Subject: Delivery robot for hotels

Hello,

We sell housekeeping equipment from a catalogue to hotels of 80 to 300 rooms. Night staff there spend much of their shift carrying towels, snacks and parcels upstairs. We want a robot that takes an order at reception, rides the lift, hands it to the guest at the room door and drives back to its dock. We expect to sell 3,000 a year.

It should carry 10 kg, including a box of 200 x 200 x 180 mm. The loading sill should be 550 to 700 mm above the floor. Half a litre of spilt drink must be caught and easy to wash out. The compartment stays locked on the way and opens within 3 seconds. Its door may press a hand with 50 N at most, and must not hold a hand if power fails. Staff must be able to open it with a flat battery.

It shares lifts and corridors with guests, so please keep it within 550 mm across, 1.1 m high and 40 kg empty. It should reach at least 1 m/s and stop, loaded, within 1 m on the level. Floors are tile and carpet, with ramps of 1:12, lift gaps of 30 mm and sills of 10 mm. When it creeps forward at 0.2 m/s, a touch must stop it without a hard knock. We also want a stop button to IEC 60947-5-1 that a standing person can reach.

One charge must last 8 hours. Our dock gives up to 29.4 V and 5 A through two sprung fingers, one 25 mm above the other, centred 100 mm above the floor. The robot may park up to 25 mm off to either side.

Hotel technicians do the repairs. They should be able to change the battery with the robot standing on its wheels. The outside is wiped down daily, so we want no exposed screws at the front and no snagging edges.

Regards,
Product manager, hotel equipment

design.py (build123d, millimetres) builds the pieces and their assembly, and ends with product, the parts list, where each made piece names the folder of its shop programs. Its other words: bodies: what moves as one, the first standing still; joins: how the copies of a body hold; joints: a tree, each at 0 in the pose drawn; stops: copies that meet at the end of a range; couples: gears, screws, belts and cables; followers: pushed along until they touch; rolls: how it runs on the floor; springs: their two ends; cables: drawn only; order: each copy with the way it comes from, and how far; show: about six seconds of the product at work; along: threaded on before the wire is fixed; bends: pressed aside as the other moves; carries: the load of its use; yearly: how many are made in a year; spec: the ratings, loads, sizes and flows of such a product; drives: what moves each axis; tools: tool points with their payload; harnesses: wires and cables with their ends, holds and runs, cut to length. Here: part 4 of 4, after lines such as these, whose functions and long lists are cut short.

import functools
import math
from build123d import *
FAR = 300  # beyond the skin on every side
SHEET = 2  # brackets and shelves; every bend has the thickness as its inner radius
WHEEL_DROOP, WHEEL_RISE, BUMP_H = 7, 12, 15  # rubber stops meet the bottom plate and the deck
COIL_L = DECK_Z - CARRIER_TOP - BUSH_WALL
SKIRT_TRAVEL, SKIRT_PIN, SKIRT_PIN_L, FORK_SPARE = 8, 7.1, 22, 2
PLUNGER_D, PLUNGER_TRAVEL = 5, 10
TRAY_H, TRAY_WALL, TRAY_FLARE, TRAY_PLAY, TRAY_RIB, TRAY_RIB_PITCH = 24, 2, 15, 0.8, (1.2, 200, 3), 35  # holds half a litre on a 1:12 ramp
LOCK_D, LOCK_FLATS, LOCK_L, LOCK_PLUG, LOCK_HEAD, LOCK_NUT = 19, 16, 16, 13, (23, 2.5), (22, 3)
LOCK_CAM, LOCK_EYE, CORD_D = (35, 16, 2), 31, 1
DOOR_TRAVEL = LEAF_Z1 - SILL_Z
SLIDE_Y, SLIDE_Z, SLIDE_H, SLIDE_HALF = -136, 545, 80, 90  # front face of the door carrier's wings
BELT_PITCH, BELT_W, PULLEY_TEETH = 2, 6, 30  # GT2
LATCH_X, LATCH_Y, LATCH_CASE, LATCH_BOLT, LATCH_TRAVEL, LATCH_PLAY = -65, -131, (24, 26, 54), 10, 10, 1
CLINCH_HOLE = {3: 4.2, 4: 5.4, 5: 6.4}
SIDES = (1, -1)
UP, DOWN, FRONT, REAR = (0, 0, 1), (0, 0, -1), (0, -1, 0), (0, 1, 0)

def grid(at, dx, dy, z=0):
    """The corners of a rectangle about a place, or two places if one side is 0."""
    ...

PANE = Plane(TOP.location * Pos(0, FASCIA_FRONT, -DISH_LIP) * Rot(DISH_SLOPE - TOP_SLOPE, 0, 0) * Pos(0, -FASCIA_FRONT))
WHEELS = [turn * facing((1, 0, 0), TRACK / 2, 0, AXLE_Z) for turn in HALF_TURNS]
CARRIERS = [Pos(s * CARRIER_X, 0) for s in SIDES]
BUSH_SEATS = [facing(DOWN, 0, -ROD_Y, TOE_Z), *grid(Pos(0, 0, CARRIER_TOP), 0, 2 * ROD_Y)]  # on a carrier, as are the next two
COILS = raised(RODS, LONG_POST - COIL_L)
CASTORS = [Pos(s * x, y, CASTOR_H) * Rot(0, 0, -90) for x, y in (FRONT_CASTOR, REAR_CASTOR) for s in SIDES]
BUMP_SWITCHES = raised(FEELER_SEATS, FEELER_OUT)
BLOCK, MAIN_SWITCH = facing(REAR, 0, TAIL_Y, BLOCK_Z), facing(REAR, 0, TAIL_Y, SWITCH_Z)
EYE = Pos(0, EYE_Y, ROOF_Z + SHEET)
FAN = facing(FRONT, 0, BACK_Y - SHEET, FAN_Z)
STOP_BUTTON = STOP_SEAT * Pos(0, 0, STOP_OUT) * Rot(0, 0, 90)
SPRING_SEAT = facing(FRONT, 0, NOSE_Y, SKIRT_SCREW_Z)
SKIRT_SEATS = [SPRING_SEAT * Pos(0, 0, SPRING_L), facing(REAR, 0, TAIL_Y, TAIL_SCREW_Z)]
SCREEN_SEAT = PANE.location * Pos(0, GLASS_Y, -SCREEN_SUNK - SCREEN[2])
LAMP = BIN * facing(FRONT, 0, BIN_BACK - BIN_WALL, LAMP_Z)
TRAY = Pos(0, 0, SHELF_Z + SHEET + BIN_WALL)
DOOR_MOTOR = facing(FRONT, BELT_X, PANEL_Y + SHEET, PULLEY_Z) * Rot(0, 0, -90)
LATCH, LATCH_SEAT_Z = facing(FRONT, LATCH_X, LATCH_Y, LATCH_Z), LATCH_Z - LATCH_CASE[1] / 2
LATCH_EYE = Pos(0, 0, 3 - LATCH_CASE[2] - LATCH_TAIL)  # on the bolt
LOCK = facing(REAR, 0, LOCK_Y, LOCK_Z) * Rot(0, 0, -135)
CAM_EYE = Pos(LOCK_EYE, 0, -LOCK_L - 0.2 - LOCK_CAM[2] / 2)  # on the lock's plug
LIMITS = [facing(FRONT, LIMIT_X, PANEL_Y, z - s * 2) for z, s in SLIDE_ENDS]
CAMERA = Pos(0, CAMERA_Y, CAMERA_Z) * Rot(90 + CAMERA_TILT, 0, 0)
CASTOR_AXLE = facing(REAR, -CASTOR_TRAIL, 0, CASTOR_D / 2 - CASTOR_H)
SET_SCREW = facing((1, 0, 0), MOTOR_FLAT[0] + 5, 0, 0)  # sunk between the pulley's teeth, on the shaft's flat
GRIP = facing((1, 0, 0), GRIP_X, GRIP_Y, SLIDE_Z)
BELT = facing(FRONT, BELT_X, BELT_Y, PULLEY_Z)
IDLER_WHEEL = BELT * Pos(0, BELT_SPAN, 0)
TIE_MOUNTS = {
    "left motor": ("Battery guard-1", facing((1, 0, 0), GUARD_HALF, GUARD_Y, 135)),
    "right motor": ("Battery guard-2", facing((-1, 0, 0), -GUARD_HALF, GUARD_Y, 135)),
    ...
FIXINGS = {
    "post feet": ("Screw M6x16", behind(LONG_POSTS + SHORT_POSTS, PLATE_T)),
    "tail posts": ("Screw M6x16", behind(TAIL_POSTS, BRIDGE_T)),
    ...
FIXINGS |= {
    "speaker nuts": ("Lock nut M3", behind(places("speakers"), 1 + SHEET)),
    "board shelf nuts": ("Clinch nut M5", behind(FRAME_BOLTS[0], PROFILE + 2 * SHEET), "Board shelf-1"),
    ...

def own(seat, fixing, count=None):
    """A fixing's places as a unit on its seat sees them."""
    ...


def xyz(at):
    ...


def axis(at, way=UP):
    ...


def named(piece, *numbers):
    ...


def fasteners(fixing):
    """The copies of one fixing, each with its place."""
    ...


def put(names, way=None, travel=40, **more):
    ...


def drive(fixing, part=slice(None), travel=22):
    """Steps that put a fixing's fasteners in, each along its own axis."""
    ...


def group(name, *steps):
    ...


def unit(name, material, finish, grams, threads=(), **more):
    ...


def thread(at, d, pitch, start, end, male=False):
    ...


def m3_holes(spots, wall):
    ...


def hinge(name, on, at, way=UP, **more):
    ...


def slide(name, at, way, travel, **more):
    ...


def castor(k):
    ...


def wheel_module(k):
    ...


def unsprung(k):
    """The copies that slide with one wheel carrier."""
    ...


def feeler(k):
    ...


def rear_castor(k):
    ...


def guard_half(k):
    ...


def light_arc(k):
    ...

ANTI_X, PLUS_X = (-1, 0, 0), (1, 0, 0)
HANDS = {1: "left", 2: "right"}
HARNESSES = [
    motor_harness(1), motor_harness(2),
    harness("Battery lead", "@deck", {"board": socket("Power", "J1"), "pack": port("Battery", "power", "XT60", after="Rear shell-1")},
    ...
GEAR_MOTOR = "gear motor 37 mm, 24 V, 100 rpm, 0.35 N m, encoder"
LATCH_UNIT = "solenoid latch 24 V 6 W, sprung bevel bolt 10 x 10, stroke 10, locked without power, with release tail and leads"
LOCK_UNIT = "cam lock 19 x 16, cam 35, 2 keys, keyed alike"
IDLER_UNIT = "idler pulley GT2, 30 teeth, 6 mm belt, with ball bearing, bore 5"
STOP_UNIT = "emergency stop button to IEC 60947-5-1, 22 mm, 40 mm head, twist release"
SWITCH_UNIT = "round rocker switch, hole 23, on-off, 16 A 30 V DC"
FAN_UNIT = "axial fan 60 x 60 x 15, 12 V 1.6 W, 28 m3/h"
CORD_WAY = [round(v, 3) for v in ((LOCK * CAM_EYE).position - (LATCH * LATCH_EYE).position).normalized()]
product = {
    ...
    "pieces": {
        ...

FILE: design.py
        "Depth camera": unit("infrared depth camera 90 x 25 x 25, 5 V 2 W, USB", "aluminium", "dark grey paint", 75, [thread(at, 3, 0.5, 0, 7) for at in grid(Pos(), 45, 0)]),
        "Brow camera": unit("camera module 2 MP, 5 V 0.6 W, USB", "aluminium", "grey paint", 14, m3_holes(own(EYE, "eye"), SHEET)),
        "Sonar": unit("ultrasonic distance sensor 40 kHz, 5 V", "ABS", "grey plastic", 22),
        "Ranger": unit("infrared distance sensor, 5 V", "ABS", "dark grey plastic", 16),
        "Drop sensor": unit("infrared floor sensor, 5 V, open collector", "ABS", "black plastic", 4),
        "Touchscreen": unit("7 inch touch panel computer 12 V 8 W, active area 154 x 86, with audio amplifier", "glass", "#4a4f9c plastic", 420, m3_holes(own(SCREEN_SEAT, "screen"), SHEET)),
        "Speaker": unit("voice loudspeaker 4 ohm 3 W, square frame 40, 18 deep, solder tags", "zinc steel", "black paint", 32),
        "Fan frame": unit(FAN_UNIT, "PBT-GF30", "black plastic", 24),
        "Fan rotor": unit(FAN_UNIT, "PBT-GF30", "dark grey plastic", 17),
        "Stop button": unit(STOP_UNIT, "PA6", "yellow plastic", 14, [thread(Pos(), 22, 1.5, -0.5, -13, True)]),
        "Stop button head": unit(STOP_UNIT, "PA6", "red plastic", 14),
        "Stop contacts": unit("contact block to IEC 60947-5-1, 2 NC, 10 A, with fixing ring M22, for a 22 mm stop button", "PA6", "grey plastic", 32, [thread(Pos(), 22, 1.5, -SHEET, -14)]),
        "Main switch": unit(SWITCH_UNIT, "PA6", "black plastic", 6),
        "Main switch rocker": unit(SWITCH_UNIT, "PC", "black plastic", 2.5),
        "LED strip": unit("flexible RGB LED strip 24 V 3 W, 10 x 630, self-adhesive, with leads", "silicone", "#10f080 plastic", 18),
        "Bin lamp": unit("snap-in LED panel lamp 24 V 0.5 W, hole 20.2, with leads", "PC", "white plastic", 6),
        "Deck grommet": unit("rubber grommet for a 32 mm hole, 32 x 26, 4 mm panel", "rubber", "black rubber", 5),
        "Shelf grommet": unit("rubber grommet for a 32 mm hole, 32 x 26, 2 mm panel", "rubber", "black rubber", 4),
        "Tie mount": unit("self-adhesive cable tie mount 19 x 19", "PA6", "white plastic", 0.8),
        "Door motor": unit(GEAR_MOTOR, "steel", "zinc steel", 170, [thread(at, 3, 0.5, -SHEET, -SHEET - 3) for at in own(DOOR_MOTOR, "door motor")]),
        "Door motor shaft": unit(GEAR_MOTOR, "steel", "steel", 7),
        "Door edge": unit("rubber edge trim with hollow bulb, 5 x 14, for a 3 mm panel, 300 long", "rubber EPDM", "black rubber", 12),
        "Latch": unit(LATCH_UNIT, "steel", "zinc steel", 120),
        "Latch bolt": unit(LATCH_UNIT, "steel", "nickel", 27),
        "Lock barrel": unit(LOCK_UNIT, "zinc die-cast", "chrome", 17.6, [thread(Pos(), LOCK_D, 1, 0, -LOCK_L, True)]),
        "Lock plug": unit(LOCK_UNIT, "zinc die-cast, with a zinc steel cam", "zinc steel", 22.5),
        "Lock ring": unit(LOCK_UNIT, "zinc steel", "zinc steel", 3.2, [thread(Pos(), LOCK_D, 1, -SHEET, -SHEET - LOCK_NUT[1])]),
        "Pulley": unit("flanged GT2 pulley without hub, 30 teeth, for a 6 mm D shaft, one M4 set screw", "aluminium 6061", "aluminium", 5.6, [thread(SET_SCREW, 4, 0.7, 1, -4.5)]),
        "Idler": unit(IDLER_UNIT, "aluminium 6061", "aluminium", 5),
        "Idler race": unit(IDLER_UNIT, "bearing steel", "steel", 3),
        "Belt": unit("timing belt round-tooth 2 mm, 6 wide, endless, 660 long, 330 teeth", "rubber", "black rubber", 4.8, flexible=True),
        "Belt clamp": unit("toothed clamp plate for GT2 belt, 6 wide, 2 x M3", "aluminium 6061", "aluminium", 3, [thread(at, 3, 0.5, -SHEET, -SHEET - 5) for at in own(GRIP, "belt clamp")]),
        "Idler spacer": unit("aluminium spacer 10 x 5.3 x 8.5", "aluminium", "aluminium", 1.3),
        "Washer M4": unit("large or penny washer ISO7093 M4, 12 x 1, zinc steel", "mild steel", "zinc steel", 0.77),
        "End sensor": unit("inductive proximity sensor, 4 mm, NPN, 10 to 30 V, PH socket", "PBT-GF30", "orange plastic", 20, m3_holes(own(LIMITS[0], "limits", 2), SHEET)),
        "Door buffer": unit("rubber buffer 12 x 25, tapped M4", "rubber", "black rubber", 5, [thread(Pos(), 4, 0.7, 0, 6)]),
        **{f"Screw {size}": {"bought": f"ISO7380 {size}"} for size in ("M6x16", "M6x8", "M5x8", "M5x30", "M4x6", "M4x8", "M4x10", "M4x12", "M4x20", "M3x5", "M3x6", "M3x8")},
        **{f"Tapping screw {size}": {"bought": f"TAPPING {size}"} for size in ("3.5x13", "4.2x13")},
        "Cap screw M6x20": {"bought": "ISO4762 M6x20"},
        "Contact screw M3x16": {"bought": "ISO10642 M3x16"},
        "Set screw M4x5": {"bought": "ISO4026 M4x5"},
        "Nut M3": {"bought": "ISO4032 M3"},
        "Thin nut M10x1": {"bought": "ISO4035 M10x1"},
        "Wave washer M3": {"bought": "DIN137 M3"},
        **{f"Lock nut M{size}": {"bought": f"ISO10511 M{size}"} for size in (3, 5)},
        **{f"Clinch nut M{size}": {"bought": f"CLINCH M{size}"} for size in CLINCH_HOLE},
        **{f"Standoff {size}": {"bought": f"STANDOFF {size}"} for size in ("M3x14", "M4x22")},
    },
    "bodies": {
        "frame": ["Bottom plate-1"],
        **{f"{hand} suspension": unsprung(k) for k, hand in HANDS.items()},
        **{f"{hand} wheel": [f"Hub rotor-{k}", f"Hub tyre-{k}"] for k, hand in HANDS.items()},
        **{f"castor swivel {k}": [f"Castor fork-{k}"] for k in range(1, 5)},
        **{f"castor wheel {k}": [f"Castor wheel-{k}"] for k in range(1, 5)},
        "door": ["Door leaf-1", "Door edge-1", "Door carrier-1", "Belt bracket-1", "Belt clamp-1", *named("Door shoe", 1, 2, 3, 4),
                 *(name for fixing in ("shoes", "shoe nuts", "belt bracket", "belt bracket nuts", "belt clamp", "leaf") for name, _ in fasteners(fixing))],
        "door pulley": ["Door motor shaft-1", "Pulley-1", "Set screw M4x5-1"],
        "door idler": ["Idler-1"],
        "latch": ["Latch bolt-1"],
        "key lock": ["Lock plug-1"],
        "fan": ["Fan rotor-1"],
        "stop button": ["Stop button head-1"],
        "main switch": ["Main switch rocker-1"],
        "skirt": ["Front skirt-1", "Skirt plug-1"],
        **{f"{hand} bump switch": [f"Bump switch plunger-{k}"] for k, hand in HANDS.items()},
    },
    "joins": [
        *([name, fixing[2], "press"] for key, fixing in FIXINGS.items() if len(fixing) > 2 for name, _ in fasteners(key)),
        *([f"Bush-{k + 1}", f"Wheel carrier-{k // 3 + 1}", "press"] for k in range(6)),
        *([f"Tie mount-{k}", host, "glue"] for k, (host, _) in enumerate(TIE_MOUNTS.values(), 1)),
        *([f"{piece}-{k}", f"LED carrier-{k}", "glue"] for piece in ("LED strip", "Light ring") for k in HANDS),
        *([f"Side strip-{k}", "Front shell-1", "glue"] for k in HANDS),
        *([f"Side vent-{k}", "Rear skirt-1", "glue"] for k in HANDS),
        *([f"Deck grommet-{k}", "Deck-1", "snap"] for k in HANDS),
        *([f"Shelf grommet-{k}", host, "snap"] for k, host in enumerate(("Board shelf-1", "Head plate-1", "Door plate-1"), 1)),
        ["Main switch-1", "Dock bracket-1", "snap"], ["Bin lamp-1", "Bin-1", "snap"],
        ["Skirt plug-1", "Front skirt-1", "press"],
        ["Shield-1", "Front shell-1", "glue"], ["Smile window-1", "Shield-1", "glue"], ["Brow-1", "Head cap-1", "glue"],
        ["Fascia-1", "Head cap-1", "glue"],  # double-sided tape, which is peeled to reach the cap's screws
        *([f"Battery pad-{k}", f"Battery guard-{k}", "glue"] for k in HANDS),
        ["Screen gasket-1", "Touchscreen-1", "glue"], ["Door edge-1", "Door leaf-1", "glue"], ["Drip tray-1", "Bin-1", "rests"],
        ["Bumper-1", "Bottom plate-1", "clamp"],
    ],
    "joints": [
        # The floor holds each wheel up against its springs: it sinks below 0 only into a dip.
        *(slide(f"{hand} suspension", CARRIERS[k - 1] * BUSH_SEATS[1], UP, [-WHEEL_DROOP, WHEEL_RISE], holds_by="load") for k, hand in HANDS.items()),
        *(hinge(f"{hand} wheel", f"{hand} suspension", Pos(WHEELS[k - 1].position), PLUS_X) for k, hand in HANDS.items()),
        *(hinge(f"castor swivel {k}", "frame", at) for k, at in enumerate(CASTORS, 1)),
        *(hinge(f"castor wheel {k}", f"castor swivel {k}", at * CASTOR_AXLE) for k, at in enumerate(CASTORS, 1)),
        slide("latch", LATCH, REAR, [0, LATCH_TRAVEL]),
        hinge("key lock", "frame", LOCK, range=[0, 90], holds_by=["Lock barrel-1", "Lock plug-1"]),
        slide("door", Pos(0, SLIDE_Y, SLIDE_Z), DOWN, [0, DOOR_TRAVEL], after={"latch": LATCH_TRAVEL}),
        hinge("door pulley", "frame", BELT, DOWN),
        hinge("door idler", "frame", IDLER_WHEEL, DOWN),
        hinge("fan", "frame", FAN),
        slide("stop button", STOP_BUTTON, FRONT, [0, 5], holds_by=["Stop button-1", "Stop button head-1"]),
        hinge("main switch", "frame", MAIN_SWITCH, ANTI_X, range=[0, 20], holds_by=["Main switch-1", "Main switch rocker-1"]),
        slide("skirt", SKIRT_SEATS[0], REAR, [0, SKIRT_TRAVEL]),
        *(slide(f"{hand} bump switch", BUMP_SWITCHES[k - 1], REAR, [0, PLUNGER_TRAVEL]) for k, hand in HANDS.items()),
    ],
    "stops": [
        *({"joint": f"{hand} suspension", "at": end, "between": [f"Bump stop-{n}", plate]}
          for k, hand in HANDS.items() for n, end, plate in ((2 * k - 1, -WHEEL_DROOP, "Bottom plate-1"), (2 * k, WHEEL_RISE, "Deck-1"))),
        {"joint": "skirt", "at": 0, "between": ["Front skirt-1", "Washer M4-1"]},
        {"joint": "skirt", "at": SKIRT_TRAVEL, "between": ["Front skirt-1", "Sensor bracket-1"]},
        {"joint": "door", "at": 0, "between": ["Door carrier-1", "Door buffer-1"]},
        {"joint": "door", "at": DOOR_TRAVEL, "between": ["Door carrier-1", "Skirt buffer-3"]},
    ],
    "couples": [
        {"follows": "door pulley", "drive": "door", "ratio": 360 / (PULLEY_TEETH * BELT_PITCH), "between": ["Pulley-1", "Belt clamp-1"], "belt": "Belt-1"},
        {"follows": "door idler", "drive": "door pulley", "between": ["Idler-1", "Pulley-1"], "belt": "Belt-1"},
    ],
    "followers": [{"joint": f"{hand} bump switch", "between": [f"Bump switch plunger-{k}", "Front skirt-1"], "toward": -1} for k, hand in HANDS.items()],
    "bends": [[f"Skirt buffer-{k}", "Front skirt-1"] for k in HANDS],
    "springs": [
        {"copy": "Spring-1", "from": ["frame", xyz(SPRING_SEAT)], "to": ["skirt", xyz(SKIRT_SEATS[0])]},
        *({"copy": f"Wheel spring-{k + 1}", "from": [f"{HANDS[k // 2 + 1]} suspension", xyz(at)], "to": ["frame", xyz(at * Pos(0, 0, COIL_L))]} for k, at in enumerate(COILS)),
    ],
    # The release cord goes slack when the coil draws the bolt.
    "cables": [{"d": CORD_D, "finish": "stainless steel", "through": [["latch", xyz(LATCH * LATCH_EYE), CORD_WAY], ["key lock", xyz(LOCK * CAM_EYE), CORD_WAY]]}],
    "rolls": {"along": FRONT, "wheels": [*([f"{hand} wheel", f"Hub tyre-{k}"] for k, hand in HANDS.items()), *([f"castor wheel {k}", f"Castor wheel-{k}"] for k in range(1, 5))]},
    "drives": [
        *({"joint": f"{hand} wheel", "by": [f"Hub stator-{k}", f"Hub rotor-{k}"], "rated": 5, "peak": 12, "speed": 840} for k, hand in HANDS.items()),
        # The door's motor is rated for 37 N; its bridge limits the current, against trapped hands.
        {"joint": "door", "by": ["Door motor-1", "Door motor shaft-1"], "rated": 26, "peak": 30, "speed": 90},
        {"joint": "latch", "by": ["Latch-1", "Latch bolt-1"], "rated": 2, "peak": 4, "speed": 100},  # the motor first lifts the door off the bolt
    ],
    "tools": [{"on": "Drip tray-1", "at": xyz(TRAY * Pos(0, -30, TRAY_RIB[2] + TRAY_WALL)), "payload_kg": 10}],
    "carries": [{"on": ["Drip tray-1"], "newtons": 100}],
    "harnesses": HARNESSES,
    "order": [
        put("Bottom plate-1"), *drive("plate nuts"),
        put("Bumper-1", in_place="wound"),  # pushed onto the edge, once round
        put(named("Drop sensor", 2, 3), UP), *drive("drop sensors", slice(2, 6)), put("Battery stop-1", UP), *drive("battery stops", slice(2)),
        put(named("Long post", 1, 2, 3, 4) + named("Short post", *range(1, 8)), UP), *drive("post feet"),
        put(named("Guide rod", 1, 2, 3, 4), UP), *drive("rod washers", slice(4)), *drive("rods", slice(4)),
        group("front castors", put("Front bridge-1"), *castor(1), *castor(2)), put("@front castors", UP, 220),
        rear_castor(1), put("@rear castor 1", UP, 220), rear_castor(2), put("@rear castor 2", UP, 220), *drive("bridges"),
        group("guard", put("Wheel driver-1"), guard_half(1), put("@guard half 1", DOWN), guard_half(2), put("@guard half 2", DOWN), *drive("driver")),
        put("@guard", UP, 200), *drive("guard"),
        group("nose", put("Sensor bracket-1"), *drive("nose nuts"), *drive("sensor nuts"), put(["Standoff M4x22-1", "Tie mount-3"], REAR),
              put("Drop sensor-1", UP), *drive("drop sensors", slice(2)), put(["Sonar-1", "Ranger-1"], FRONT), *drive("sonar"), *drive("ranger"),
              feeler(1), put("@feeler 1", REAR), feeler(2), put("@feeler 2", REAR), *drive("bump switches", slice(2, 4), 40), put(named("Skirt buffer", 1, 2), FRONT), *drive("cushions")),
        put("@nose", UP, 200), *drive("bracket feet"),
        wheel_module(1), put("@wheel module 1", UP, 220), wheel_module(2), put("@wheel module 2", UP, 220), put(named("Wheel spring", 1, 2, 3, 4), UP, 90),
        group("deck", put("Deck-1"), *drive("ring nuts"), put([name for name, _ in fasteners("standoffs")], DOWN), put(named("Deck grommet", 1, 2) + ["Tie mount-7"], UP),
              put(named("Tie mount", 12, 14, 15), DOWN), put("Lidar-1", UP), *drive("lidar"),
              put(["Power board-1", "Control board-1"], UP), *drive("boards"), put(named("Upright", 1, 2, 3, 4), UP), *drive("upright feet")),
        put("@deck", UP, 220), *drive("deck"), *drive("rod washers", slice(4, 8)), *drive("rods", slice(4, 8)), *drive("bracket tops"),
        put("Battery-1", path=[[0, 112, 0], [0, 7, 5.3], [0, 200, 0]]), put("Battery stop-2", path=[[0, 0, 8], [0, 140, 0]]), *drive("battery stops", slice(2, 4)),
        group("contacts", put("Charging block-1"), put(named("Charging strip", 1, 2), REAR), *drive("contacts"),
              *(step for fixing in ("contact washers", "contact nuts", "tag nuts") for step in drive(fixing, travel=50))),
        group("tail", put("Dock bracket-1"), *drive("tail nuts"), *drive("tail foot nuts"), put("Drop sensor-4", UP), *drive("drop sensors", slice(6, 8)),
              put(named("Tie mount", 8, 9), FRONT), put(["Main switch-1", "Main switch rocker-1"], REAR), put("@contacts", REAR), *drive("block")),
        put("@tail", REAR, 80), *drive("tail"),
        group("rack", put("Board shelf-1"), *drive("board shelf nuts"), *drive("rack nuts"), put("Shelf grommet-1", UP), put(named("Tie mount", 10, 11, 13), DOWN),
              put("Lock barrel-1", REAR), put("Lock ring-1", FRONT), put("Lock plug-1", FRONT),  # only the cam comes from inside, and is screwed to the plug
              put(["Fan frame-1", "Fan rotor-1"], UP, 80), *drive("fan"),
              put(["Computer-1", "Router-1"], UP, 90), *drive("computer"), *drive("router"), put(named("Aerial", 1, 2), UP)),
        put("@rack", UP, 460), put("Side strap-1", PLUS_X), put("Side strap-2", ANTI_X), *drive("board shelf", travel=35),
        group("slide", put("Door carrier-1"), *drive("shoe nuts"), put(named("Door shoe", 1, 2, 3, 4), FRONT), *drive("shoes"),
              group("grip", put("Belt bracket-1"), *drive("belt bracket nuts")), put("@grip", REAR), *drive("belt bracket")),
        group("door unit", put("Door plate-1"), *drive("door plate nuts"), put(named("Tie mount", 4, 5, 6, 16) + ["Shelf grommet-3"], REAR),
              put(["Door motor-1", "Door motor shaft-1"], REAR), *drive("door motor"),
              put("Pulley-1", FRONT), *drive("pulley", travel=60), put("Idler spacer-1", FRONT), put(["Idler-1", "Idler race-1"], FRONT),
              *drive("idler", travel=35), *drive("idler nut"), put("Belt-1", in_place="wound"),  # looped over both pulleys with the idler slid down
              put(named("End sensor", 1, 2) + ["Door buffer-1"], FRONT), *drive("limits"), *drive("buffer"), put("Skirt buffer-3", UP), *drive("landing"),
              group("camera", put("Camera bracket-1"), put("Depth camera-1", axis(CAMERA)), *drive("camera")), put("@camera", FRONT), *drive("camera bracket"),
              put("@slide", FRONT, 60), put("Belt clamp-1", path=[[-3, 0, 0], [0, 0, -60], [0, -60, 0]]), *drive("belt clamp"),
              put("Door rail-1", PLUS_X), put("Door rail-2", ANTI_X), *drive("rails"),
              group("latch", put("Latch bracket-1"), *drive("latch nuts"), *drive("latch bracket nuts"), put(["Latch-1", "Latch bolt-1"], UP), *drive("latch")),
              put("@latch", REAR), *drive("latch bracket")),
        put("@door unit", FRONT, 200), *drive("door plate"),
        group("shelf", put("Bin shelf-1"), *drive("bin shelf nuts"), *drive("bin nuts")),
        put("@shelf", UP, 270), put("Side strap-3", PLUS_X), put("Side strap-4", ANTI_X), *drive("bin shelf", travel=35),
        group("liner", put("Bin-1"), put("Bin lamp-1", axis(LAMP), 300)),
        put("@liner", UP, 240), put([name for name, _ in fasteners("bin")], path=[[0, 0, 25], [0, -FAR, 0]]), put("Drip tray-1", path=[[0, 0, 8], [0, -FAR, 0]]),
        group("leaf", put("Door leaf-1"), put("Door edge-1", UP)), put("@leaf", FRONT, 60), *drive("leaf", travel=FAR), put(named("Door guide", 1, 2), UP, 240),
        *(put([name for name, at in fasteners("guide feet") if s * at.position.X > 0], path=[[0, 0, -22], [s * 100, 0, 0]]) for s in SIDES),
        group("screen", put("Screen stand-1"), put("Touchscreen-1", axis(SCREEN_SEAT)), *drive("screen"), put("Screen gasket-1", axis(SCREEN_SEAT))),
        group("head", put("Head plate-1"), *drive("head nuts"), put(["Shelf grommet-2", "Brow camera-1"], UP), *drive("eye"), put(named("Speaker", 1, 2), REAR), *drive("speakers"), *drive("speaker nuts"),
              put("Stop bracket-1", REAR), *drive("stop bracket"), put(["Stop button-1", "Stop button head-1"], REAR), put("Stop contacts-1", FRONT), put("@screen", UP), *drive("screen stand")),
        put("@head", UP, 100), *drive("head plate"), *drive("guide tops"),
        light_arc(1), put("@light arc 1", path=[[0, 0, 3], [0, -260, 0]]), light_arc(2), put("@light arc 2", path=[[0, 0, 3], [0, 260, 0]]), *drive("ring"),
        group("front", put("Front shell-1"), put("Shield-1", REAR, 200), put("Smile window-1", REAR, 200), put(named("Side strip", 1, 2), REAR)),
        put("@front", FRONT, 260), *drive("front shell"),
        group("cap", put("Head cap-1"), put("Brow-1", DOWN, 80)),
        put("@cap", path=[[0, 0, 130]]), *drive("head cap", travel=110), put("Fascia-1", axis(PANE.location)),
        put("Rear shell-1", REAR, 260), *drive("rear shell"),
        group("rear skirt", put("Rear skirt-1"), put(named("Side vent", 1, 2), FRONT)),
        put("@rear skirt", REAR, 260), put("Spring-1", FRONT), put("Front skirt-1", FRONT, 260), *drive("skirt washer", travel=50), *drive("skirts", travel=50),
        put("Skirt plug-1", FRONT),
    ],
    "show": [
        {"light": True, "seconds": 0.5},
        {"move": {"roll": 500}, "seconds": 2},
        {"move": {"latch": LATCH_TRAVEL}, "seconds": 0.2},
        {"move": {"door": DOOR_TRAVEL}, "seconds": 2.4},
        {"move": {"door": 0}, "seconds": 2.4},
        {"move": {"latch": 0}, "seconds": 0.2},
    ],
    "spec": {"size": [480, 480, 960], "grams": 35000, "volts": 24, "watts": 60, "run_hours": 8},
}
